We need a small folding step stool for the household range. It's for people who can't quite reach the top kitchen cupboard and won't fetch a ladder for it. One step, used from either long side, about 50,000 a year. The step should be 180 to 235 mm up, with at least 280 by 190 mm of clear tread so both shoes fit. Folded, it has to slide upright into a 220 mm gap beside a fridge. Open, it gets 430 by 390 mm of floor at most. People carry it about one-handed, so keep it to 1.6 kg.

It must carry a 150 kg person standing anywhere on the step, even on one heel, and nothing may stay bent at half as much again. It mustn't tip when someone has all their weight at the edge of a long side and pushes sideways with a fifth of that weight. It must not fold up under the user, but whoever puts it away should be able to release it by hand, with no more than 50 N at any one point and no tools. It will live in damp kitchens and unheated garages, so expect frost and wet floors. No rust and no marks on the floor, please.

We can spend about 12 euros on each one, made and assembled. Tooling is fine if the volume pays for it, but keep that bill small. How you make it and who makes it is up to you.

# The design

**What the brief comes down to**

- The rated load is 1,500 N on a heel anywhere on the tread. I take a heel centred 150 mm from the middle as the worst case for one end.
- With a step about 210 mm up, a sideways push of a fifth of the weight needs the feet to reach 0.2 × 210 = 42 mm beyond the tread's long edge.
- The wide stance has to disappear into a 220 mm gap.

**Getting a wide stance into a narrow gap**

1. *The stool folds.* A fixed stool 220 mm deep with a 190 mm tread has only 15 mm of foot beyond each edge. Even at 180 mm high it needs 36 mm, so it tips.

2. *The deck splits along its length and each half keeps its own two legs.* The alternative is a one-piece deck with legs folding beneath. It packs flatter, but the leg pairs, each at least 170 mm long, overlap under a 280 mm tread. They need two widths to nest, and all four leg tops become hinges. Two rigid frames need only two hinges and two braces.

3. *Both frames are the same, with one turned half round.* The cost aim decides this: one deck die and one leg die serve the whole stool.

4. *The legs lean 20° from the seam and splay 4° along it.* The soles reach about 62 mm beyond the long edge, against 42 needed. About 15° would only just do, and 25° would use up the 390 mm of floor.

5. *The hinge axis lies 7 mm below the tread.* The tread's edge is 2.8 mm thick with its ribs, so all of it is above the axis and the 1.5 mm seam opens as the stool folds. The feet meet after about 66°, when the stool is about 195 mm thick.

**Frames that carry a heel**

6. *Each deck half is a 6063-T6 aluminium extrusion.* Moulded polypropylene would need fewer pieces, but it creeps under load and loses toughness near freezing. The tread is 2.2 mm thick and overhangs the inner web by 54 mm. If 150 mm of plain tread shared half the load of a heel over the seam, it would see 750 × 41 / 121 = 254 MPa, against a yield of about 170. A closed cell under the tread therefore carries it to 14 mm from the seam.

7. *The legs stand in a channel of the deck.* They are 20 × 40 mm box extrusions between a 46 mm skirt and a 24 mm web, with two rivets through the skirt and one through the web. Welding would soften the T6 temper exactly where the legs bend.

8. *Leg walls are thick only where rivets need it.* Most are 1.1 mm. The outer face and a 15 mm band inside are 2 mm.

9. *A 16 × 1.2 mm tube ties each pair of legs.* A bead inside and a flare outside hold each leg, with no screws or welds. It is not a rung: over a 321 mm span it bends at 4 × 192 × 110 / 321 = 260 N if its ends turn freely.

**Keeping it open under weight**

10. *A two-link brace at each end locks past centre.* A strap would be cheaper, but it cannot stop the legs closing. Weight at the seam pulls the two braces with 750 × 152 / 101 = 1,130 N together. With the heel near one end, that brace takes about 1,070 N.

11. *The knee stops 1.5 mm below the line of its end pivots.* A tab on one link lands on the other, so a push on the legs only presses it harder. Weight pulls the knee towards the straight line, but cannot take it past. Three disc springs add friction, set to 2 to 2.5 N m at assembly; two would be pressed almost flat. Release takes 2 × 2 / 0.116 = 34 N, up to 43 N at the top of the setting.

12. *The braces run outside the legs on spacers.* The nearer link stands clear of the end cap's cheek, so it can swing up past it. The outer link then pulls 10.6 mm from the leg's wall, so the brace rivets are 9 mm: 1,070 × 10.6 / 71.6 = 158 MPa, and about 240 at half as much again. At 7.5 mm that would be 411 MPa, too much for soft rivet steel.

13. *Hinge plates are 4 mm S355 steel.* With a heel beside the seam near one end, the arm sees 590 × 43 / 121.5 = 209 MPa in bending and about 18 from thrust. Half as much again makes 340 MPa, where S235 would yield. At 3.5 mm it would be 390, and S355 would yield too.

**Ends and floor**

14. *Black PP caps cover the sawn deck ends and hinge plates.* Each has one rivet through its top and a peg in the hinge plate, which holds down the end near the seam. It reaches 38 mm in and rises there to a hollow kerb, 10 mm high, that keeps shoes off it. With caps 15 mm narrower, the soles would stand only about 30 mm outside the shoes, against the 42 that a lengthwise push needs.

15. *The feet are soft TPE with an aluminium insole.* A foot can take about 1,150 N. On the leg's sawn edge alone that is 6.5 MPa on the rubber; under the 19 × 41 mm insole it is 1.5 MPa.

**Making 50,000 a year**

- Deck halves and legs: extruded, sawn, drilled in jigs and anodised. This asks for constant sections and straight cuts. The legs also get spot faces square to the brace rivets.
- Cross tubes: 6061-T4, soft enough to bead, then flare in the legs.
- Hinge plates and stop links: progressive dies, then black paint. Plain links: blanked flat, then painted. Bends need a radius and holes must stay clear of them.
- Insoles: blanked from 5052-H32 strip.
- Caps, feet, tube caps and spacers: injection moulded, with draft and fairly even walls. Spacers are polyamide.
- Hinge and brace rivets: cold headed from C10C and zinc plated.
- Bought: 32 blind rivets per stool, knee rivets, disc springs, nylon washers and wave washers.

**Order of assembly**

1. Bead the cross tube, slide on the legs and flare its ends.
2. Seat the legs in the deck half. Set the web rivets, then the skirt rivets.
3. Put the insoles in the feet; push on and rivet the feet. Press in the tube caps. Build the second frame alike.
4. Rivet the hinge plates in pairs on the bench, then to one frame and then the other.
5. Rivet the links in pairs, rolling each knee rivet down to its friction. Fit the braces with their spacers.
6. Slide on the end caps last, since they cover the rivets of the hinge plates, and rivet them.

**Check against the brief**

- Step height: met, 207 mm on the ribs, 210 on the caps and 220 on their kerbs, within 180 to 235.
- Clear tread: met, 281 × 215 mm between the caps against 280 × 190; the 1 mm to spare has to cover the caps' tolerances.
- Folded gap: met, about 195 mm against 220.
- Floor space: met, about 385 × 350 mm over the rivet heads and feet, against 430 × 390.
- Tipping over a long side: met by the geometry, at 62 / 210 = 0.30 of the weight. Over the short ends the soles reach only about 7 mm beyond the caps, so a lengthwise push there can tip it. The caps' kerbs keep shoes off them: the soles stand 185 - 141 = 44 mm outside the shoes, against 42, and 281 mm of tread stays clear. With only 2 mm to spare, this needs a push test.
- Mass: missed, at about 2.0 kg. Decks and legs alone are (450 × 335 × 2 + 166 × 210 × 4) mm³ × 2.7 g/cm³ = 1.2 kg. I put strength first. Strengthening adds more: how much will the buyer accept?
- 150 kg with half in hand: missed in places. A heel beside the seam gives an estimated 190 MPa in small spots of the deck at the leg, above yield. The hinge arm has a margin of 355 / 227 = 1.56. Both need a load test, as do the brace rivets and links. Before that, the yield of the headed C10C has to be settled against the rivets' 240 MPa. The plain link must be thicker: its middle lies 3.85 mm from the stop link's, so at half as much again it sees about 1,605 × 1.93 / 10 + 1,605 / 30 = 363 MPa at the knee if its ends turn freely, above 355. That moves the links' middles further apart, and the stop link already sees about 1,605 × 1.86 / 15.6 + 1,605 / 37.5 = 234 MPa just before its tab, against 235 for its S235, so it needs a stronger steel. The deck must be thicker at the leg, to see at most 170 / 1.5 = 113 MPa; where and by how much has to be worked out, and the buyer must accept the mass. None of this, nor the move of the cross tubes, is in the model below yet; all of it holds up its release.
- Not folding under the user: met by the geometry under weight, to be tested. Against a push on the legs it isn't shown: an error of 2 × 1.5 × 21.5 / 116 = 0.56 mm between tab and land uses up the 1.5 mm, so their tolerances have to be worked out. At the worst end the pull gives 1,070 × 1.5 mm = 1.6 N m, which could overcome a knee set to 1.5 N m and straighten it, but not fold it. There is no separate catch, so the setting is 2 to 2.5 N m, to keep the tabs on their stops. At half as much again the pull gives 2.4 N m and can still straighten a knee set low, so the setting must start above that; the release limit allows up to 2.9.
- Release: met by calculation, 34 to 43 N at each knee against 50; a setting of 2.4 to 2.9 N m would take 41 to 50, with nothing to spare at the top.
- Frost, rust, floor marks and grip on wet floors: to be tested. To hold the sideways push, the feet need a friction of at least 0.2 in the wet. The PP caps also lose toughness near freezing, though the deck backs their tops; the kerbs are hollow and need a knock in the cold. The decks and legs are anodised; the cross tubes and insoles are bare aluminium. Most of the steel is painted or plated; the disc springs and wave washers are stainless, as blackened ones may rust.
- Cost: not costed. Pieces, assembly and tooling have to be priced against the 12 euros before release. Identical frames, two main extrusion dies and riveting throughout serve it.
- The cross tubes look like rungs and bend underfoot. They must move up close below the skirts, out of a foot's reach; how the legs then bend has to be worked out.

design.py (build123d, millimetres) builds the pieces and their assembly, and ends with product, the parts list, where each made piece names the folder of its shop programs. Its other words: bodies: what moves as one, the first standing still; joins: how the copies of a body hold; joints: a tree, each at 0 in the pose drawn; holds_by: the pair that keeps a setting, or hand, or load; lifted: off the floor for this move; stops: copies that meet at the end of a range; loops: pins that close a linkage; order: each copy with the way it comes from, and how far; show: about six seconds of the product at work; set: formed after fitting; carries: the load of its use; yearly: how many are made in a year; spec: the ratings, loads, sizes and flows of such a product.

FILE: design.py
"""Folding step stool: two riveted aluminium frames, hinged under the seam of the deck and locked by two knee braces."""

from math import acos, atan2, cos, degrees, hypot, radians, sin, tan

from build123d import *


# Legs; places on them are measured down the axis from the top
LEG_W, LEG_D, LEG_R = 20, 40, 4
LEG_WALL, LEG_FACE, LEG_BAND, BAND_FLANK = 1.1, 2, 15, 30  # the outer face and a band in the inner one are thicker, for the rivets
LEAN, SPLAY = 20, 4  # away from the seam, and along it
LEG_X, LEG_Y = 160.5, 78  # middle of a leg's top
SKIRT_RIVETS, WEB_RIVET = (20.5, 33.5), 15.5
BRACE_AT, TUBE_AT = 112, 144
FOOT_AT, FOOT_RIVET = 170.5, 181

# Deck
HEIGHT, DECK_L, DECK_W, SEAM, NOSE = 207, 335, 107.5, 1.5, 7
RIBS, RIB_PITCH, RIB_W, RIB_H, RIB_FLANK, TIP_R = 18, 6, 3.4, 0.6, 21, 0.6
SKIRT, SKIRT_BEAD = 46, 2.2
TREAD, DECK_WALL = 2.2, 1.45  # the inner web is as thick as the tread
WEB, CHANNEL_PLAY = 24, 0.3  # the leg lies flat on the inner web; the rivets draw the skirt in by the play
RELIEF, RELIEF_H = 1.2, 8  # the web's root stands back from the leg's sawn edge
CELL_Y, CELL_TIP, CELL_H = 14, 4.5, 15  # closed cell that carries the tread from the web toward the seam
DECK_MITRE = 2.5  # under the caps the ends fall back toward the seam, clear of the hinge lugs

# Cross tube and its caps
TUBE_D, BEAD_W = 16, 4.5
BEAD_D = 20  # no wider than the tube can be swelled
DOME_D, DOME_TOP, DOME_H, DOME_RIM, DOME_R = 29, 22, 4.5, 1.2, 4
TUBE_WALL, BEAD_WALL, TUBE_HOLE = 1.2, 1, 16.2
FLARE_D, FLARE_SEAT = 20, 18.6  # flared by a quarter, as for a pipe fitting, in a countersink on the tube's axis
DOME_WALL, STEM_D, STEM_L, STEM_WALL = 1.8, 13.2, 12, 1.6
BARBS, BARB_L, BARB_GRIP = (1.5, 5, 8.5), 2.5, 0.6  # rings down the stem, this much over the tube's bore

# End caps; the cheek's lower edge is given from the seam and down from the top
CAP_W, CAP_FROM, CAP_L = 38, 1, 110
CAP_X = 178.5
KERB_W, KERB_L, KERB_H = 10, 94, 10  # along the inner edge, to keep shoes off the cap; its ends stay within the folded thickness
CAP_TOP, CAP_WALL, CAP_LIP, CAP_R = 3, 2, 10, 1.5
CHEEK = [(0, 17), (42, 17), (63, 41.5), (115, 26.5)]
CAP_DEPTH = max(down for _, down in CHEEK)
CAP_RIVET_X, CHEEK_R, NOTCH_R, EYE_D = 161.5, 4, 7.5, 9.7
PEG_Y, PEG_D, PEG_BORE, PEG_L = 31, 5.5, 3, 8  # hollow peg that holds the seam end down in the hinge plate
CAP_DRAFT = 3

# Hinge
PIVOT_DOWN = 7
PLATE_T, PLATE_R, ARM_W, ARM_L = 4, 6, 13.5, 43  # steel plates behind the cheeks
PAD = [(-20, 14), (-20, 28.5), (20, 28.5), (20, 12)]  # their seat, across and down the leg
PLATE_RIVETS, BEND_UP = [(-12, 21), (12, 21), (12, 7)], 3  # three rivets, and above them a bend that takes out the splay
JOGGLE_AT, JOGGLE_ANGLE, NECK = 15, 30, 23  # one lug steps behind the other

# Braces
LINK_W, LINK_T, STOP_T, SPACER_D, SHORT_SPACER = 15, 2, 2.5, 13, 5
TAB_FROM, TAB_TO, TAB_UNDER = -4, 26, 10  # along and up from the knee
TAB_W, TAB_R = 9, 2
LAND_FROM, LAND_TO = 18, 25  # raised edge of the plain link, under the tab
KNEE_DROP = 1.5  # past centre: a push on the legs presses the tab on its stop; against a pull, the disc springs' friction holds it there
SPACER_SEAT, TAIL_SEAT = 14, 10  # spot faces on the splayed leg, square to the brace rivet
SPACER_SINK, TAIL_SINK, SHOULDER_SINK = 0.5, 0.4, 0.35  # their depths on its axis

# Feet
FOOT_WALL, FOOT_R, SOLE_H, SOLE_INSET = 2.4, 2, 3.5, 1
FOOT_FLOOR, GROOVES, GROOVE_PITCH, GROOVE_L, GROOVE_W, GROOVE_H = 5, 5, 7, 15, 3, 2
INSOLE_W, INSOLE_L, INSOLE_T = 19, 41, 2  # plate on the socket's floor, which spreads the load of the leg's sawn end
DRAFT, CORE_DRAFT = 1, 0.5

# Blind rivets 4.8 and 4 to ISO 15977 and 15979, washers M6 to DIN 137 and in nylon, disc springs A 12.5 to DIN 2093
BLIND_D, BLIND_HOLE, BLIND_HEAD, WIDE_HEAD, BLIND_HEAD_H, BLIND_WALL = 4.8, 4.9, 9.5, 16, 1.4, 1
SMALL_D, SMALL_HOLE, SMALL_HEAD = 4, 4.1, 8
BULB_SWELL, BULB_L = 1.1, 4
WASHER_BORE, WASHER_D, WAVE_T, WAVE_GAP, NYLON_T = 6.4, 12, 0.5, 0.7, 1.6
DISCS, DISC_D, DISC_BORE, DISC_T, DISC_CONE = 3, 12.5, 6.2, 0.7, 0.13  # nested; pressed down from a free cone of 0.3, they give 1420 N

# Pivot rivets with hollow tails
HEAD_D, HEAD_H, HEAD_CROWN, HINGE_HEAD_D, HINGE_HEAD_H = 12, 2, 1.2, 9, 5.5
PIVOT_D, PIVOT_TENON, BRACE_D, BRACE_TENON = 6, 4.5, 9, 5.5
HEAD_R, LEAD_IN, TAIL_WALL, ROLL_WALL, ROLL_W, ROLL_H = 0.2, 0.4, 0.8, 0.75, 2.4, 1
PLAY, LEG_PLAY, END_PLAY, SPACER_BORE = 0.2, 0.1, 0.3, 9.3

# Places in the front frame; the rear frame is the same, turned half round
UNDER = HEIGHT - RIB_H - TREAD
PIVOT_Z = HEIGHT - PIVOT_DOWN
FRAME = Pos(0, -LEG_Y, UNDER) * Rot(X=-LEAN)
RIGHT, LEFT = (FRAME * Pos(side * LEG_X, 0, 0) * Rot(Y=-side * SPLAY) for side in (1, -1))
BRACE = (RIGHT * Pos(0, 0, -BRACE_AT)).position
TUBE = (RIGHT * Pos(0, 0, -TUBE_AT)).position
HALF_LEG = LEG_W / 2 / cos(radians(SPLAY))

# A hinge plate's bend and outline (y, z from the pivot), in the middle of its thickness
JOGGLE = PLATE_T + WAVE_GAP
PLATE_X = (RIGHT * Pos((LEG_W + PLATE_T) / 2, 0, BEND_UP)).position.X - PLATE_T / 2
ON_LEG = Pos(-PLATE_X, 0, -PIVOT_Z) * RIGHT * Pos((LEG_W + PLATE_T) / 2, 0, 0)
PAD_CORNERS = [(ON_LEG * Pos(0, y, -at)).position for y, at in PAD]
PLATE_OUTLINE = [(-LEG_Y, ARM_W / 2), *[(corner.Y, corner.Z) for corner in PAD_CORNERS], (-ARM_L, -ARM_W / 2)]

# Locked, each link sags by SAG and the tab lies flat on the land
LINK_L = hypot(BRACE.Y, KNEE_DROP)
SAG = degrees(atan2(KNEE_DROP, -BRACE.Y))
LAND_TOP = [(LINK_L - at, at * tan(radians(2 * SAG)) - TAB_UNDER) for at in (LAND_FROM, LAND_TO)]
LAND = [(LINK_L - LAND_FROM + LINK_T, -LINK_W / 2), *LAND_TOP, (LINK_L - LAND_TO - LINK_T, -LINK_W / 2)]

# Shut, the heels of the feet meet under the hinge
HEEL_Z = SOLE_H + FOOT_R / 2
HEEL_IN = (UNDER - FOOT_AT) * tan(radians(DRAFT))
HEEL_Y = LEG_Y + (UNDER - HEEL_Z) * tan(radians(LEAN)) - (LEG_D / 2 + FOOT_WALL - HEEL_IN) / cos(radians(LEAN))
HALF_FOLD = degrees(atan2(HEEL_Y, PIVOT_Z - HEEL_Z))
KNEE_SWING = 2 * (SAG + degrees(acos(-(BRACE - Vector(0, 0, PIVOT_Z)).rotate(Axis.X, HALF_FOLD).Y / LINK_L)))

# A brace rivet runs full size through link, spacer and leg; its shoulder and tail clamp the leg's inner wall between two spot faces
OUTER_SEATS = [(SPACER_SEAT, HALF_LEG - SPACER_SINK), (BRACE_D + LEG_PLAY, LEG_FACE - SHOULDER_SINK - HALF_LEG)]
INNER_SEATS = [(TAIL_SEAT, HALF_LEG - TAIL_SINK)]  # diameter, and floor from the middle of the leg toward that face
LINK_X = BRACE.X + HALF_LEG - SPACER_SINK + SHORT_SPACER
STOP_X, LONG_SPACER = (x + LINK_T + NYLON_T for x in (LINK_X, SHORT_SPACER))
LONG_HEAD_X, SHORT_HEAD_X = STOP_X + STOP_T + END_PLAY, LINK_X + LINK_T + END_PLAY
TAIL_X, SHOULDER_X = (BRACE.X - HALF_LEG + x for x in (TAIL_SINK, LEG_FACE - SHOULDER_SINK))

# Head diameter and height, shoulder diameter and length, tenon diameter, grip
HINGE_RIVET = (HINGE_HEAD_D, HINGE_HEAD_H, PIVOT_D, JOGGLE, PIVOT_TENON, JOGGLE + PLATE_T)
LONG_RIVET, SHORT_RIVET = ((HEAD_D, HEAD_H, BRACE_D, x - SHOULDER_X, BRACE_TENON, x - TAIL_X) for x in (LONG_HEAD_X, SHORT_HEAD_X))

# The knee rivet has no shoulder: whatever the stack measures, it is rolled down until the knee takes 2 to 2.5 N m to turn
KNEE_GRIP = LINK_T + NYLON_T + STOP_T + DISCS * DISC_T + DISC_CONE
KNEE_RIVET = (HEAD_D, HEAD_H, PIVOT_D, 0, PIVOT_D, KNEE_GRIP)

# Seats of the blind rivets of the front frame, z out of the work
FOOT_GRIP = FOOT_WALL - (FOOT_RIVET - FOOT_AT + WIDE_HEAD / 2) * tan(radians(DRAFT))
LEGS = {1: RIGHT, -1: LEFT}
SKIRT_SEATS = [leg * Pos(0, -LEG_D / 2 - CHANNEL_PLAY - DECK_WALL, -at) * Rot(X=90) for leg in LEGS.values() for at in SKIRT_RIVETS]
WEB_SEATS = [leg * Pos(0, LEG_D / 2 + TREAD, -WEB_RIVET) * Rot(X=-90) for leg in LEGS.values()]
PLATE_SEATS = [leg * Pos(side * (LEG_W / 2 + PLATE_T), y, -at) * Rot(Y=90 * side) for side, leg in LEGS.items() for y, at in PLATE_RIVETS]
FOOT_SEATS = [leg * Pos(-side * (LEG_W / 2 + FOOT_GRIP), 0, -FOOT_RIVET) * Rot(Y=-90 * side) for side, leg in LEGS.items()]
CAP_SEATS = [Pos(side * CAP_RIVET_X, -LEG_Y, HEIGHT + CAP_TOP) for side in LEGS]


def level(z, at=0):
    """The level plane z above the floor, as a right leg sees it from a place on its axis."""
    return Plane(Pos(0, 0, at) * RIGHT.inverse() * Pos(0, 0, z))


def handed(part, side):
    return part if side > 0 else mirror(part, Plane.YZ)


def leg_holes():
    """Mouth, direction, diameter, depth and countersink of the holes for blind rivets and cross tube in a right leg."""
    x, y, wall = LEG_W / 2, LEG_D / 2, 2 * LEG_FACE
    inward = Vector(-1, 0, 0).rotate(Axis.Y, SPLAY)
    return [
        *[(Vector(0, -y, -at), Vector(0, 1, 0), BLIND_HOLE, wall, 0) for at in SKIRT_RIVETS],
        (Vector(0, y, -WEB_RIVET), Vector(0, -1, 0), BLIND_HOLE, wall, 0),
        *[(Vector(x, across, -at), Vector(-1, 0, 0), BLIND_HOLE, wall, 0) for across, at in PLATE_RIVETS],
        (Vector(-x, 0, -FOOT_RIVET), Vector(1, 0, 0), BLIND_HOLE, wall, 0),
        (Vector(0, 0, -TUBE_AT) - inward * (HALF_LEG + LEG_FACE / 2), inward, TUBE_HOLE, LEG_W + 2 * wall, FLARE_SEAT + LEG_FACE),
    ]


def deck_section():
    """Across the deck from the seam, and up from its underside."""
    def web(z, behind=0):
        return LEG_D / 2 / cos(radians(LEAN)) + z * tan(radians(LEAN)) + behind - LEG_Y, z

    skirt = -LEG_D / 2 - CHANNEL_PLAY
    with BuildSketch() as section:
        with Locations(Pos(-LEG_Y, 0) * Rot(Z=-LEAN)):  # skirt and web
            with Locations((skirt - DECK_WALL / 2, 0)):
                Rectangle(DECK_WALL, 2 * SKIRT - SKIRT_BEAD)
            with Locations((skirt - SKIRT_BEAD / 2, SKIRT_BEAD / 2 - SKIRT)):
                Circle(SKIRT_BEAD / 2)
            with Locations(((LEG_D + TREAD) / 2, 0)):
                Rectangle(TREAD, 2 * WEB)
        split(bisect_by=Plane.XZ)
        with BuildSketch():  # cell
            Polygon(web(DECK_WALL, TREAD), web(-CELL_H, TREAD - DECK_WALL), (-CELL_Y, -CELL_TIP), (-CELL_Y, DECK_WALL), align=None)
            offset(amount=-DECK_WALL, mode=Mode.SUBTRACT)
        Polygon(web(0), web(-RELIEF_H), web(0, RELIEF), align=None, mode=Mode.SUBTRACT)
        with Locations((-DECK_W, TREAD)):  # tread and nose
            Rectangle(DECK_W - SEAM / 2, TREAD, align=(Align.MIN, Align.MAX))
            Rectangle(DECK_WALL, NOSE - RIB_H, align=(Align.MIN, Align.MAX))
        fillet(section.edges().filter_by(GeomType.LINE).vertices().filter_by_position(Axis.Y, -1.3 * WEB, HEIGHT), TIP_R)
        with Locations((-(DECK_W + SEAM / 2) / 2, TREAD)), GridLocations(RIB_PITCH, 0, RIBS, 1):
            Trapezoid(RIB_W, RIB_H, RIB_FLANK, align=(Align.CENTER, Align.MIN))
    return section.sketch


def deck_end(side):
    """The sawn end, facing outward."""
    return Plane((side * DECK_L / 2, -LEG_Y, HEIGHT - UNDER), z_dir=(side, tan(radians(DECK_MITRE)), tan(radians(SPLAY))))


def make_deck_half():
    with BuildPart() as deck:
        with BuildSketch(Plane.YZ):
            add(deck_section())
        extrude(amount=DECK_L, both=True)
        for side in (1, -1):
            split(bisect_by=deck_end(side), keep=Keep.BOTTOM)
        for seats, d in ((SKIRT_SEATS + WEB_SEATS, BLIND_HOLE), (CAP_SEATS, SMALL_HOLE)):
            with Locations((0, 0, -UNDER)), Locations(*seats):
                Hole(d / 2, 2 * CAP_TOP)
    return deck.part


def leg_section():
    with BuildSketch() as section:
        RectangleRounded(LEG_W, LEG_D, LEG_R)
        with Locations(((LEG_WALL - LEG_FACE) / 2, 0)):
            RectangleRounded(LEG_W - LEG_WALL - LEG_FACE, LEG_D - 2 * LEG_WALL, LEG_R - LEG_WALL, mode=Mode.SUBTRACT)
        with Locations((LEG_WALL - LEG_W / 2, 0)):
            Trapezoid(LEG_BAND, LEG_FACE - LEG_WALL, BAND_FLANK, rotation=-90, align=(Align.CENTER, Align.MIN))
    return section.sketch


def make_leg(side):
    with BuildPart() as leg:
        with BuildSketch():
            add(leg_section())
        extrude(amount=2 * HEIGHT, both=True)
        split(bisect_by=level(UNDER), keep=Keep.BOTTOM)
        split(bisect_by=level(FOOT_FLOOR + INSOLE_T))
        for mouth, way, d, depth, sink in leg_holes():
            with Locations(Plane(mouth, z_dir=-way)):
                if sink:
                    CounterSinkHole(d / 2, sink / 2, depth, 90)
                else:
                    Hole(d / 2, depth)
        with Locations(Pos(0, 0, -BRACE_AT) * Rot(Y=90 + SPLAY)):
            Hole((BRACE_TENON + LEG_PLAY) / 2)
            for turn, seats in ((0, OUTER_SEATS), (180, INNER_SEATS)):
                for d, floor in seats:
                    with Locations(Rot(X=turn) * Pos(0, 0, floor + LEG_W)):
                        Hole(d / 2, LEG_W)
    return handed(leg.part, side)


def make_cross_tube():
    """As set: each leg stands against a bead, and the end is flared into the leg's countersink."""
    bore, r, rim = TUBE_D / 2 - TUBE_WALL, TUBE_D / 2, FLARE_D / 2
    neck, lip = TUBE.X + HALF_LEG - (FLARE_SEAT - TUBE_D) / 2, BEAD_WALL * sin(radians(45))
    end = neck + rim - r
    with BuildPart() as tube:
        with BuildSketch():
            Polygon((0, bore), (neck + TUBE_WALL / 3, bore), (end + lip, rim - lip), (end, rim), (neck, r), (0, r), align=None)
            mirror(about=Plane.YZ)
        revolve(axis=Axis.X)
        for side in (1, -1):
            leg = Plane(Pos(side * TUBE.X, 0, 0) * Rot(Y=side * (90 - SPLAY)))
            for wall, mode in ((0, Mode.ADD), (BEAD_WALL, Mode.SUBTRACT)):
                with BuildPart(leg.offset(-(LEG_W + BEAD_W) / 2), mode=mode) as bead:
                    Cylinder(BEAD_D / 2 - wall, BEAD_W - 2 * wall)
                    fillet(bead.edges().filter_by(GeomType.CIRCLE), 0.4 * (BEAD_W - 2 * wall))
        with Locations(Plane.YZ):
            Hole(bore)
    return tube.part


def make_tube_cap():
    """The stem lies along the tube; the dome is tipped to sit flat on the splayed leg."""
    face = Plane(Rot(Y=SPLAY))
    with BuildPart() as cap:
        with BuildSketch(Plane.XZ):
            root, crest = (STEM_D - STEM_WALL) / 2, (TUBE_D + BARB_GRIP) / 2 - TUBE_WALL
            with Locations((root, -STEM_L)):
                Trapezoid(STEM_WALL, STEM_L + DOME_H, 90 - CORE_DRAFT, rotation=180, align=(Align.CENTER, Align.MAX))
            with Locations(*[(0, -down) for down in BARBS]):
                Polygon((root, -BARB_L), (crest, 0), (root, crest - root), align=None)
        revolve(axis=Axis.Z)
        split(bisect_by=face.offset(DOME_H - DOME_WALL / 2), keep=Keep.BOTTOM)
        with BuildSketch(Plane(face.location * Rot(X=90))):
            for inset, mode in ((0, Mode.ADD), (DOME_WALL, Mode.SUBTRACT)):
                with BuildSketch(mode=mode) as dome:
                    rim, shoulder = DOME_D / 2 - inset, ((DOME_TOP - inset) / 2, DOME_H - inset)
                    Polygon((0, 0), (rim, 0), (rim, DOME_RIM - inset / 3), shoulder, (0, DOME_H - inset), align=None)
                    fillet(dome.vertices().sort_by_distance(shoulder)[0], DOME_R - inset)
        revolve(axis=Axis(face.origin, face.z_dir))
    return cap.part


def cap_block():
    """The outside of an end cap. The origin is on top, where the outer edge meets the seam."""
    with BuildPart() as block:
        with Locations((0, -CAP_FROM, 0)):
            Box(CAP_W, CAP_L - CAP_FROM, CAP_DEPTH, align=Align.MAX)
        draft(block.faces().sort_by(Axis.X)[-1], Plane.XY, SPLAY)
        draft(block.faces().filter_by(Axis.X) + block.faces().filter_by(Axis.Y), Plane.XY, CAP_DRAFT)
        fillet(block.edges().sort_by_distance((0, -CAP_L, 0))[:3], CAP_R)
    return block.part


def pivot_arch(radius):
    """An arch over the hinge's axis, open downward, through the width of an end cap."""
    with BuildPart() as arch:
        with BuildSketch(Plane.YZ), Locations((0, -CAP_TOP - PIVOT_DOWN)):
            Circle(radius)
            Trapezoid(2 * (radius + CAP_DEPTH * tan(radians(CAP_DRAFT))), CAP_DEPTH, 90 - CAP_DRAFT, align=(Align.CENTER, Align.MAX))
        extrude(amount=2 * CAP_W, both=True)
    return arch.part


def make_end_cap(side):
    """The left cap's cheek ends in an eye round the hinge rivet's head; the right one is cut back round that eye."""
    low, pivot = -2 * CAP_DEPTH, -CAP_TOP - PIVOT_DOWN
    with BuildPart() as cap:
        add(cap_block())
        with BuildSketch(Plane.YZ) as below:
            edge = [(-y, -down) for y, down in CHEEK]
            Polygon(*edge, (edge[-1][0], low), (CAP_W, low), align=None)
            fillet(below.vertices().filter_by_position(Axis.X, -CAP_L, -NOTCH_R), CHEEK_R)
        extrude(amount=2 * CAP_W, both=True, mode=Mode.SUBTRACT)
        if side > 0:
            add(pivot_arch(NOTCH_R), mode=Mode.SUBTRACT)
        else:
            with BuildPart():
                add(Pos(0, ARM_W, 0) * cap_block())
                with Locations(Pos(0, 0, pivot) * Rot(Y=90)):
                    Cylinder(ARM_W / 2, CAP_W, mode=Mode.INTERSECT)
        for down, reach in ((CAP_TOP, CAP_L - CAP_WALL), (CAP_LIP, 2 * CAP_L)):  # room for the deck, and under the lip
            with BuildPart(mode=Mode.SUBTRACT) as room:
                with Locations((-CAP_WALL, -reach, -down)):
                    Box(2 * CAP_W, reach + CAP_W, CAP_DEPTH, align=(Align.MAX, Align.MIN, Align.MAX))
                draft(room.faces().sort_by(Axis.X)[-1], Plane.XY, SPLAY)
                draft(room.faces().sort_by(Axis.Y)[0], Plane.XY, CAP_DRAFT)
                fillet(room.edges().sort_by_distance((0, -reach - CAP_WALL, 0))[:3], CAP_R / 2)
        with BuildSketch(Plane.YZ.offset(-CAP_WALL / 2)), Locations((-PEG_Y, pivot)):
            Circle(PEG_D / 2)
        extrude(amount=-PEG_L, taper=CORE_DRAFT)
        fillet(cap.edges(Select.NEW), CAP_WALL / 4)
        with Locations(Pos(-CAP_WALL / 2 - PEG_L, -PEG_Y, pivot) * Rot(Y=90)):
            Hole(PEG_BORE / 2, PEG_L)
        with Locations(Pos(0, 0, pivot) * Rot(Y=90)):
            Hole(EYE_D / 2)
        with Locations((CAP_RIVET_X - CAP_X, -LEG_Y, 0)):
            Hole(SMALL_HOLE / 2)
        for inset, down, mode in ((0, 0, Mode.ADD), (CAP_WALL, CAP_TOP, Mode.SUBTRACT)):  # kerb, hollow from below
            with BuildSketch(Plane.XY.offset(-down)), Locations((KERB_W / 2 - CAP_W, -CAP_L / 2)):
                Rectangle(KERB_W - 2 * inset, KERB_L - 2 * inset)
            extrude(amount=KERB_H - inset + down, taper=CAP_DRAFT, mode=mode)
        fillet(cap.faces().sort_by(Axis.Z)[-1].edges(), CAP_WALL / 2)
    return handed(cap.part, side)

def make_hinge_plate(side):
    """A pad on the leg, a bend that takes out the splay, and an arm to the pivot at the origin. The left one is joggled."""
    mid, run = PLATE_T / 2, JOGGLE / 2 / tan(radians(JOGGLE_ANGLE))
    with BuildPart() as plate:
        with BuildSketch(Plane(ON_LEG * Pos(0, 0, BEND_UP) * Rot(X=90))):
            with BuildLine():
                FilletPolyline((0, -ARM_L), (0, 0), (ARM_L * tan(radians(SPLAY)), ARM_L), radius=PLATE_R + mid)
                offset(amount=mid)
            make_face()
        extrude(amount=LEG_Y, both=True)
        with BuildSketch(Plane.YZ) as outline:
            Polygon(*PLATE_OUTLINE, (-NECK, -ARM_W / 2), (-NECK, ARM_W / 2), align=None)
            fillet(outline.vertices().sort_by(Axis.X)[:-2], PLATE_R)
        extrude(amount=2 * PLATE_T, both=True, mode=Mode.INTERSECT)
        with BuildLine() as path:
            if side > 0:
                Line((mid, -NECK), (mid, 0))
            else:
                FilletPolyline((mid, -NECK), (mid, -JOGGLE_AT - run), (mid - JOGGLE, run - JOGGLE_AT), (mid - JOGGLE, 0), radius=PLATE_R + mid)
        sweep(plate.faces().sort_by(Axis.Y)[-1], path.wire())
        with Locations(Pos(mid - JOGGLE * (side < 0), 0, 0) * Rot(Y=90)):
            Cylinder(ARM_W / 2, PLATE_T)
            Hole(((PIVOT_D if side > 0 else PIVOT_TENON) + PLAY) / 2)
        with Locations(Pos(0, -PEG_Y, 0) * Rot(Y=90)):
            Hole((PIVOT_D + PLAY) / 2)
        with Locations(*[ON_LEG * Pos(0, y, -at) * Rot(Y=90) for y, at in PLATE_RIVETS]):
            Hole(BLIND_HOLE / 2)
    return handed(plate.part, side)


def make_plain_link():
    """From the pivot on the leg, at the origin, along +y to the knee. Fitted, the land is uppermost."""
    with BuildPart() as link:
        with BuildSketch(Plane.YZ) as bar:
            SlotCenterPoint((LINK_L / 2, 0), (0, 0), LINK_W)
            Polygon(*LAND, align=None)
            fillet([bar.vertices().sort_by_distance(corner)[0] for corner in LAND], LINK_T)
            Circle((BRACE_D + PLAY) / 2, mode=Mode.SUBTRACT)
            with Locations((LINK_L, 0)):
                Circle((PIVOT_D + PLAY) / 2, mode=Mode.SUBTRACT)
        extrude(amount=LINK_T)
    return link.part

def make_stop_link(side):
    """Runs on past the knee, where its tab lands on the plain link."""
    with BuildPart() as link:
        with BuildSketch(Plane.YZ) as bar:
            Rectangle(LINK_L + TAB_TO, LINK_W, align=(Align.MIN, Align.CENTER))
            fillet(bar.vertices().group_by(Axis.X)[-1].sort_by(Axis.Y)[0], 2 * STOP_T)
            Circle(LINK_W / 2)
            Circle((BRACE_D + PLAY) / 2, mode=Mode.SUBTRACT)
            with Locations((LINK_L, 0)):
                Circle((PIVOT_D + PLAY) / 2, mode=Mode.SUBTRACT)
        extrude(amount=STOP_T)
        with BuildSketch(Plane.XZ.offset(-LINK_L - TAB_TO)) as tab:
            tip, top = STOP_T - TAB_W, TAB_UNDER + STOP_T
            Polygon((0, LINK_W / 2), (STOP_T, LINK_W / 2), (STOP_T, top), (tip, top), (tip, TAB_UNDER), (0, TAB_UNDER), align=None)
            fillet(tab.vertices().sort_by_distance((0, TAB_UNDER))[0], TAB_R)
            fillet(tab.vertices().sort_by_distance((STOP_T, top))[0], TAB_R + STOP_T)
        extrude(amount=TAB_TO - TAB_FROM)
        fillet(link.edges().filter_by(Axis.Z).group_by(Axis.X)[0], TAB_R)
    return handed(link.part, side)


def make_spacer(length):
    """A sleeve, from the link at z = 0 down to its spot face on the leg."""
    with BuildPart() as spacer:
        with BuildSketch(Plane.XZ):
            bore, outside, taper = SPACER_BORE / 2, SPACER_D / 2, length * tan(radians(CORE_DRAFT))
            Polygon((bore, 0), (bore + taper, -length), (outside, -length), (outside - taper, 0), align=None)
        revolve(axis=Axis.Z)
    return spacer.part


def foot_block(wall, taper, z, radius=0):
    """The leg's outline, grown by wall, from the foot's mouth down to the level z."""
    end = level(z, FOOT_AT)
    with BuildPart() as block:
        with BuildSketch(Plane.XY.reverse()):
            RectangleRounded(LEG_W + 2 * wall, LEG_D + 2 * wall, LEG_R + wall)
        extrude(amount=2 * LEG_D, taper=taper)
        split(bisect_by=end)
        if radius:
            fillet(block.faces().filter_by(end)[0].edges(), radius)
    return block.part


def make_foot(side):
    """The origin is the middle of the mouth, z up the leg. The socket narrows, and so grips the leg."""
    with BuildPart() as foot:
        add(foot_block(FOOT_WALL, DRAFT, SOLE_H, FOOT_R))
        add(foot_block(FOOT_WALL - SOLE_INSET, DRAFT, 0, FOOT_R / 2))
        add(foot_block(0, CORE_DRAFT, FOOT_FLOOR), mode=Mode.SUBTRACT)
        with BuildPart(mode=Mode.SUBTRACT):
            roof = level(GROOVE_H, FOOT_AT)
            for place in GridLocations(0, GROOVE_PITCH, 1, GROOVES).local_locations:
                with BuildSketch(Plane(roof.intersect(Axis(place.position, (0, 0, 1)))).offset(-2 * GROOVE_H)):
                    SlotOverall(GROOVE_L, GROOVE_W)
                extrude(amount=4 * GROOVE_H, taper=DRAFT)
            split(bisect_by=roof, keep=Keep.BOTTOM)
        with Locations(Pos(-LEG_W / 2, 0, FOOT_AT - FOOT_RIVET) * Rot(Y=90)):
            Hole(BLIND_HOLE / 2, 2 * FOOT_WALL)
    return handed(foot.part, side)


def make_insole():
    with BuildPart() as insole:
        with BuildSketch():
            RectangleRounded(INSOLE_W, INSOLE_L, LEG_R)
        extrude(amount=INSOLE_T / 2, both=True)
    return insole.part


def rivet_section(head_d, head_h, shoulder_d, shoulder_l, tenon_d, grip, tail):
    """Half a pivot rivet with its hollow tail straight. The origin is under the head."""
    r, bore, end, rim = tenon_d / 2, tenon_d / 2 - TAIL_WALL, -grip - tail, (head_d / 2, head_h - HEAD_CROWN)
    step = [(r, -shoulder_l), (shoulder_d / 2, -shoulder_l)] if shoulder_l else []
    with BuildSketch() as section:
        with BuildLine():
            Polyline((0, head_h), (0, TAIL_WALL - grip), (bore, TAIL_WALL / 2 - grip), (bore, end), (r - LEAD_IN, end), (r, end + LEAD_IN),
                     *step, (shoulder_d / 2, 0), (head_d / 2, 0), rim)
            TangentArc((0, head_h), rim, tangent=(1, 0))
        make_face()
        fillet(section.vertices().filter_by_position(Axis.Y, 0, head_h - HEAD_CROWN / 2), HEAD_R)
    return section.sketch


def rivet_blank(*sizes):
    with BuildPart() as rivet:
        with BuildSketch(Plane.XZ):
            add(rivet_section(*sizes))
        revolve(axis=Axis.Z)
    return rivet.part


def make_pivot_rivet(head_d, head_h, shoulder_d, shoulder_l, tenon_d, grip):
    """As set, with its tail rolled over onto the work."""
    with BuildPart() as rivet:
        add(rivet_blank(head_d, head_h, shoulder_d, shoulder_l, tenon_d, grip, ROLL_H))
        split(bisect_by=Plane.XY.offset(-grip))
        with BuildSketch(Plane.XZ) as roll:
            with Locations((tenon_d / 2 - ROLL_WALL, -grip)):
                Rectangle(ROLL_W, ROLL_H, align=(Align.MIN, Align.MAX))
            fillet(roll.vertices().group_by(Axis.Y)[0], TAIL_WALL)
        revolve(axis=Axis.Z)
    return rivet.part


def make_blind_rivet(grip, head_d=BLIND_HEAD, d=BLIND_D):
    """As set, with the mandrel's head left in the bulb."""
    r, bore, bulb, rim = d / 2, d / 2 - BLIND_WALL, d / 2 + BULB_SWELL, (head_d / 2, BLIND_HEAD_H / 4)
    with BuildPart() as rivet:
        with BuildSketch(Plane.XZ):
            with BuildLine():
                Polyline((bore, BLIND_HEAD_H), (bore, -grip), (0, -grip), (0, -grip - BULB_L), (r, -grip - BULB_L),
                         (bulb, -grip - BULB_L / 3), (bulb, -grip), (r, -grip), (r, 0), (head_d / 2, 0), rim)
                TangentArc((bore, BLIND_HEAD_H), rim, tangent=(1, 0))
            make_face()
        revolve(axis=Axis.Z)
    return rivet.part


def make_disc_spring():
    """As fitted, standing on its outer edge."""
    bore, rim = DISC_BORE / 2, DISC_D / 2
    with BuildPart() as disc:
        with BuildSketch(Plane.XZ):
            Polygon((bore, DISC_CONE), (rim, 0), (rim, DISC_T), (bore, DISC_CONE + DISC_T), align=None)
        revolve(axis=Axis.Z)
    return disc.part


def make_washer(thickness):
    with BuildPart() as washer:
        with BuildSketch():
            Circle(WASHER_D / 2)
            Circle(WASHER_BORE / 2, mode=Mode.SUBTRACT)
        extrude(amount=thickness)
    return washer.part


if __name__ == "__main__":
    frames = front, rear = Location(), Rot(Z=180)

    def outward(side, x, y, z):
        """On a line along the seam: z points out of that end of the front frame, x up its legs."""
        return Pos(side * x, y, z) * Rot(X=-LEAN) * Rot(Z=90 + 90 * side) * Rot(Y=-90)

    def both(x, y, z, frame=front):
        """Right end of the stool, then left."""
        return [frame * outward(side, x, y, z) for side in ((1, -1) if frame is front else (-1, 1))]

    def copies(piece, places, of=(front,)):
        return [frame * place * piece for frame in of for place in places]

    knee_z = BRACE.Z - KNEE_DROP
    discs = [knee * Pos(0, 0, n * DISC_T) for knee in both(STOP_X + STOP_T, 0, knee_z) for n in range(DISCS)]
    sole = level(FOOT_FLOOR + INSOLE_T / 2).intersect(Axis.Z)
    insoles = [Pos((leg * Pos(sole)).position) * Rot(Z=-side * SPLAY * sin(radians(LEAN))) for side, leg in LEGS.items()]
    assembly = Compound(children=[
        *copies(make_deck_half(), [Pos(0, 0, UNDER)], frames),  # Deck half
        *copies(make_leg(1), [RIGHT], frames),  # Right leg
        *copies(make_leg(-1), [LEFT], frames),  # Left leg
        *copies(make_cross_tube(), [Pos(0, TUBE.Y, TUBE.Z) * Rot(X=-LEAN)], frames),  # Cross tube
        *copies(make_tube_cap(), both(TUBE.X + HALF_LEG, TUBE.Y, TUBE.Z), frames),  # Tube cap
        *copies(make_foot(1), [RIGHT * Pos(0, 0, -FOOT_AT)], frames),  # Right foot
        *copies(make_foot(-1), [LEFT * Pos(0, 0, -FOOT_AT)], frames),  # Left foot
        *copies(make_insole(), insoles, frames),  # Insole
        *copies(make_end_cap(1), [Pos(CAP_X, 0, HEIGHT + CAP_TOP)], frames),  # Right end cap
        *copies(make_end_cap(-1), [Pos(-CAP_X, 0, HEIGHT + CAP_TOP)], frames),  # Left end cap
        *copies(make_hinge_plate(1), [Pos(PLATE_X, 0, PIVOT_Z)], frames),  # Outer hinge plate
        *copies(make_hinge_plate(-1), [Pos(-PLATE_X, 0, PIVOT_Z)], frames),  # Inner hinge plate
        *copies(make_pivot_rivet(*HINGE_RIVET), both(PLATE_X + PLATE_T, 0, PIVOT_Z)),  # Hinge rivet
        Pos(STOP_X, BRACE.Y, BRACE.Z) * Rot(X=-SAG) * make_stop_link(1),  # Right stop link-1
        Pos(-STOP_X, BRACE.Y, BRACE.Z) * Rot(X=-SAG) * make_stop_link(-1),  # Left stop link-1
        *copies(make_plain_link(), [Pos(x, -BRACE.Y, BRACE.Z) * Rot(X=180 + SAG) for x in (LINK_X, -LINK_X - LINK_T)]),  # Plain link
        *copies(make_pivot_rivet(*KNEE_RIVET), both(LINK_X + KNEE_GRIP, 0, knee_z)),  # Knee rivet
        *copies(make_washer(NYLON_T), both(LINK_X + LINK_T, 0, knee_z)),  # Nylon washer
        *copies(make_disc_spring(), discs),  # Disc spring
        *copies(make_washer(WAVE_T), both(PLATE_X - WAVE_GAP, 0, PIVOT_Z)),  # Wave washer
        *copies(make_spacer(LONG_SPACER), both(STOP_X, BRACE.Y, BRACE.Z)),  # Long spacer
        *copies(make_spacer(SHORT_SPACER), both(LINK_X, BRACE.Y, BRACE.Z, rear)),  # Short spacer
        *copies(make_pivot_rivet(*LONG_RIVET), both(LONG_HEAD_X, BRACE.Y, BRACE.Z)),  # Long brace rivet
        *copies(make_pivot_rivet(*SHORT_RIVET), both(SHORT_HEAD_X, BRACE.Y, BRACE.Z, rear)),  # Short brace rivet
        *copies(make_blind_rivet(DECK_WALL + CHANNEL_PLAY + LEG_WALL), SKIRT_SEATS, frames),  # Skirt rivet
        *copies(make_blind_rivet(TREAD + LEG_WALL), WEB_SEATS, frames),  # Web rivet
        *copies(make_blind_rivet(PLATE_T + LEG_FACE), PLATE_SEATS, frames),  # Plate rivet
        *copies(make_blind_rivet(CAP_TOP + HEIGHT - UNDER, SMALL_HEAD, SMALL_D), CAP_SEATS, frames),  # Cap rivet
        *copies(make_blind_rivet(FOOT_GRIP + LEG_FACE, WIDE_HEAD), FOOT_SEATS, frames),  # Foot rivet
    ])


def made(material, finish, *names, **more):
    return {name: {"folder": name.lower().replace(" ", "_"), "material": material, "finish": finish, **more} for name in names}


def blind_rivet(size, material="aluminium", finish="aluminium"):
    return {"bought": f"blind rivet {size}", "material": material, "finish": finish, "set": True}


def named(piece, *numbers):
    return [f"{piece}-{n}" for n in numbers]


def share(piece, count, n):
    """The copies that belong to frame or corner n, of count in each."""
    return named(piece, *range((n - 1) * count + 1, n * count + 1))


def frame_copies(n):
    counts = {"Deck half": 1, "Right leg": 1, "Left leg": 1, "Cross tube": 1, "Tube cap": 2, "Right foot": 1, "Left foot": 1, "Right end cap": 1,
              "Left end cap": 1, "Outer hinge plate": 1, "Inner hinge plate": 1, "Skirt rivet": 4, "Web rivet": 2, "Plate rivet": 6,
              "Cap rivet": 2, "Foot rivet": 2, "Insole": 2}
    return [copy for piece, count in counts.items() for copy in share(piece, count, n)]


def frame_joins(n):
    joins = [[rivet, f"Deck half-{n}", "stake"] for rivet in share("Cap rivet", 2, n)]  # pulled blind rivets
    joins += [[cap, f"Cross tube-{n}", "press"] for cap in share("Tube cap", 2, n)]
    for corner, leg in enumerate((f"Right leg-{n}", f"Left leg-{n}"), 2 * n - 1):
        rivets = [*share("Skirt rivet", 2, corner), *share("Plate rivet", 3, corner), f"Web rivet-{corner}", f"Foot rivet-{corner}"]
        joins += [[copy, leg, "stake"] for copy in (f"Cross tube-{n}", *rivets)]  # the tube is swaged and the rivets are pulled
    return joins


def put(names, way, travel=40):
    return {"put": [names] if isinstance(names, str) else names, "from": list(way), "travel": travel}


def frame_steps(n):
    def way(place):
        return Plane(Rot(Z=180 * (n - 1)) * place).z_dir

    def rivets(piece, seats):
        return [put(copy, way(seat)) for copy, seat in zip(share(piece, len(seats), n), seats)]

    def foot(copy, insole, up):
        return [{"group": f"lined {copy}", "steps": [{"put": [copy]}, put(insole, up, 60)]}, put(f"@lined {copy}", -up, 60)]

    right, left = way(Rot(Y=90)), way(Rot(Y=-90))
    return [
        {"put": [f"Cross tube-{n}"]},
        put(f"Right leg-{n}", right), put(f"Left leg-{n}", left),
        put(f"Deck half-{n}", way(FRAME), 60), *rivets("Web rivet", WEB_SEATS), *rivets("Skirt rivet", SKIRT_SEATS),
        *foot(f"Right foot-{n}", f"Insole-{2 * n - 1}", way(RIGHT)), *foot(f"Left foot-{n}", f"Insole-{2 * n}", way(LEFT)),
        *rivets("Foot rivet", FOOT_SEATS),
        *map(put, share("Tube cap", 2, n), (right, left)),
    ]


def hinge_steps(n, out):
    """The hinge is riveted together on the bench, and then to the front frame."""
    return [
        {"group": f"hinge {n}", "steps": [
            {"put": [f"Inner hinge plate-{3 - n}"]},
            *(put(f"{piece}-{n}", out) for piece in ("Wave washer", "Outer hinge plate", "Hinge rivet")),
        ]},
        put(f"@hinge {n}", out),
        put(share("Plate rivet", 3, n), Plane(PLATE_SEATS[3 * n - 1]).z_dir),
    ]


def brace_steps(n, hand, out):
    return [
        {"group": f"brace {n}", "steps": [
            {"put": [f"Plain link-{n}"]},
            *(put(copy, out) for copy in (f"Nylon washer-{n}", f"{hand} stop link-1", *share("Disc spring", DISCS, n), f"Knee rivet-{n}")),
        ]},
        put([f"Long spacer-{n}", f"Short spacer-{n}"], out),  # spacers and links ride on pilot pins until riveted
        put(f"@brace {n}", out),
        put([f"Long brace rivet-{n}", f"Short brace rivet-{n}"], out, 50),
    ]


product = {
    "name": "Folding step stool",
    "yearly": 50000,
    "pieces": {
        **made("aluminium 6063-T6", "aluminium", "Deck half", "Right leg", "Left leg"),
        **made("aluminium 6061-T4", "aluminium", "Cross tube", set=True),
        **made("aluminium 5052-H32", "aluminium", "Insole"),
        **made("PP", "black plastic", "Right end cap", "Left end cap"),
        **made("TPE", "black plastic", "Tube cap"),
        **made("TPE", "black rubber", "Right foot", "Left foot"),
        **made("PA6", "black plastic", "Long spacer", "Short spacer"),
        **made("structural steel S355", "black paint", "Outer hinge plate", "Inner hinge plate", "Plain link"),
        **made("mild steel S235", "black paint", "Right stop link", "Left stop link"),
        **made("cold-heading steel C10C", "zinc steel", "Hinge rivet", "Long brace rivet", "Short brace rivet", set=True),
        "Knee rivet": {"bought": "semi-tubular rivet DIN 6791 6 x 12", "material": "steel", "finish": "zinc steel", "set": True},
        "Disc spring": {"bought": "disc spring DIN 2093 A 12.5 x 6.2 x 0.7, stainless", "material": "stainless steel", "finish": "stainless steel"},
        "Nylon washer": {"bought": "NYLON M6"},
        "Wave washer": {"bought": "DIN137 M6", "material": "stainless steel", "finish": "stainless steel"},
        "Skirt rivet": blind_rivet("ISO 15977 4.8 x 8"),
        "Web rivet": blind_rivet("ISO 15977 4.8 x 8"),
        "Plate rivet": blind_rivet("ISO 15979 4.8 x 12", "steel", "zinc steel"),
        "Cap rivet": blind_rivet("ISO 15977 4 x 10"),
        "Foot rivet": blind_rivet("4.8 x 10, large flange 16"),
    },
    "bodies": {  # spacers and washers are captive on their rivets, and can turn there
        "front frame": [*frame_copies(1), *named("Long spacer", 1, 2), *named("Long brace rivet", 1, 2), "Hinge rivet-2", "Wave washer-2"],
        "rear frame": [*frame_copies(2), *named("Short spacer", 1, 2), *named("Short brace rivet", 1, 2), "Hinge rivet-1", "Wave washer-1"],
        "stop links": ["Right stop link-1", "Left stop link-1"],
        "plain links": [*named("Plain link", 1, 2), *named("Knee rivet", 1, 2), *named("Nylon washer", 1, 2), *share("Disc spring", 2 * DISCS, 1)],
    },
    "joins": [
        *frame_joins(1), *frame_joins(2),
        *([f"Knee rivet-{n}", f"Plain link-{n}", "stake"] for n in (1, 2)),
        ["Hinge rivet-1", "Inner hinge plate-2", "stake"], ["Hinge rivet-2", "Inner hinge plate-1", "stake"],
        ["Long brace rivet-1", "Right leg-1", "stake"], ["Long brace rivet-2", "Left leg-1", "stake"],
        ["Short brace rivet-1", "Left leg-2", "stake"], ["Short brace rivet-2", "Right leg-2", "stake"],
    ],
    "joints": [
        {"name": "front pivot", "type": "hinge", "on": "front frame", "moves": "stop links", "at": [0, BRACE.Y, BRACE.Z], "axis": [1, 0, 0]},
        # The tabs stop the knees just past centre; open or shut, the disc springs hold them by friction
        {"name": "knee", "type": "hinge", "on": "stop links", "moves": "plain links", "at": [0, 0, BRACE.Z - KNEE_DROP], "axis": [-1, 0, 0],
         "range": [0, KNEE_SWING], "lifted": True, "holds_by": ["Disc spring-1", "Right stop link-1"]},
        {"name": "rear pivot", "type": "hinge", "on": "plain links", "moves": "rear frame", "at": [0, -BRACE.Y, BRACE.Z], "axis": [1, 0, 0]},
    ],
    "loops": [{"between": ["front frame", "rear frame"], "at": [0, 0, PIVOT_Z], "axis": [1, 0, 0]}],  # the hinge under the seam
    "stops": [
        {"joint": "knee", "at": 0, "between": ["Right stop link-1", "Plain link-1"]},
        {"joint": "knee", "at": 0, "between": ["Left stop link-1", "Plain link-2"]},
        {"joint": "knee", "at": KNEE_SWING, "between": ["Right foot-1", "Left foot-2"]},
        {"joint": "knee", "at": KNEE_SWING, "between": ["Left foot-1", "Right foot-2"]},
    ],
    "order": [
        *frame_steps(1),
        {"group": "rear frame", "steps": frame_steps(2)},
        *hinge_steps(1, (1, 0, 0)), *hinge_steps(2, (-1, 0, 0)),
        put("@rear frame", (0, 1, 0), 120),
        *(put(share("Plate rivet", 3, n + 2), Plane(Rot(Z=180) * PLATE_SEATS[3 * n - 1]).z_dir) for n in (1, 2)),
        *brace_steps(1, "Right", (1, 0, 0)), *brace_steps(2, "Left", (-1, 0, 0)),
        put(["Right end cap-1", "Left end cap-2"], (1, 0, 0)), put(["Left end cap-1", "Right end cap-2"], (-1, 0, 0)),
        put(named("Cap rivet", 1, 2, 3, 4), (0, 0, 1)),
    ],
    "show": [
        {"move": {"knee": 25}, "seconds": 1},
        {"move": {"knee": KNEE_SWING}, "seconds": 2},
        {"move": {"knee": 25}, "seconds": 2},
        {"move": {"knee": 0}, "seconds": 1},
    ],
    "carries": [{"on": named("Deck half", 1, 2), "newtons": 1500}],
    "spec": {"size": [None, None, 220], "grams": 1600, "loads": [{"on": "Deck half-1", "newtons": 1500, "way": [0, 0, -1]}]},
}
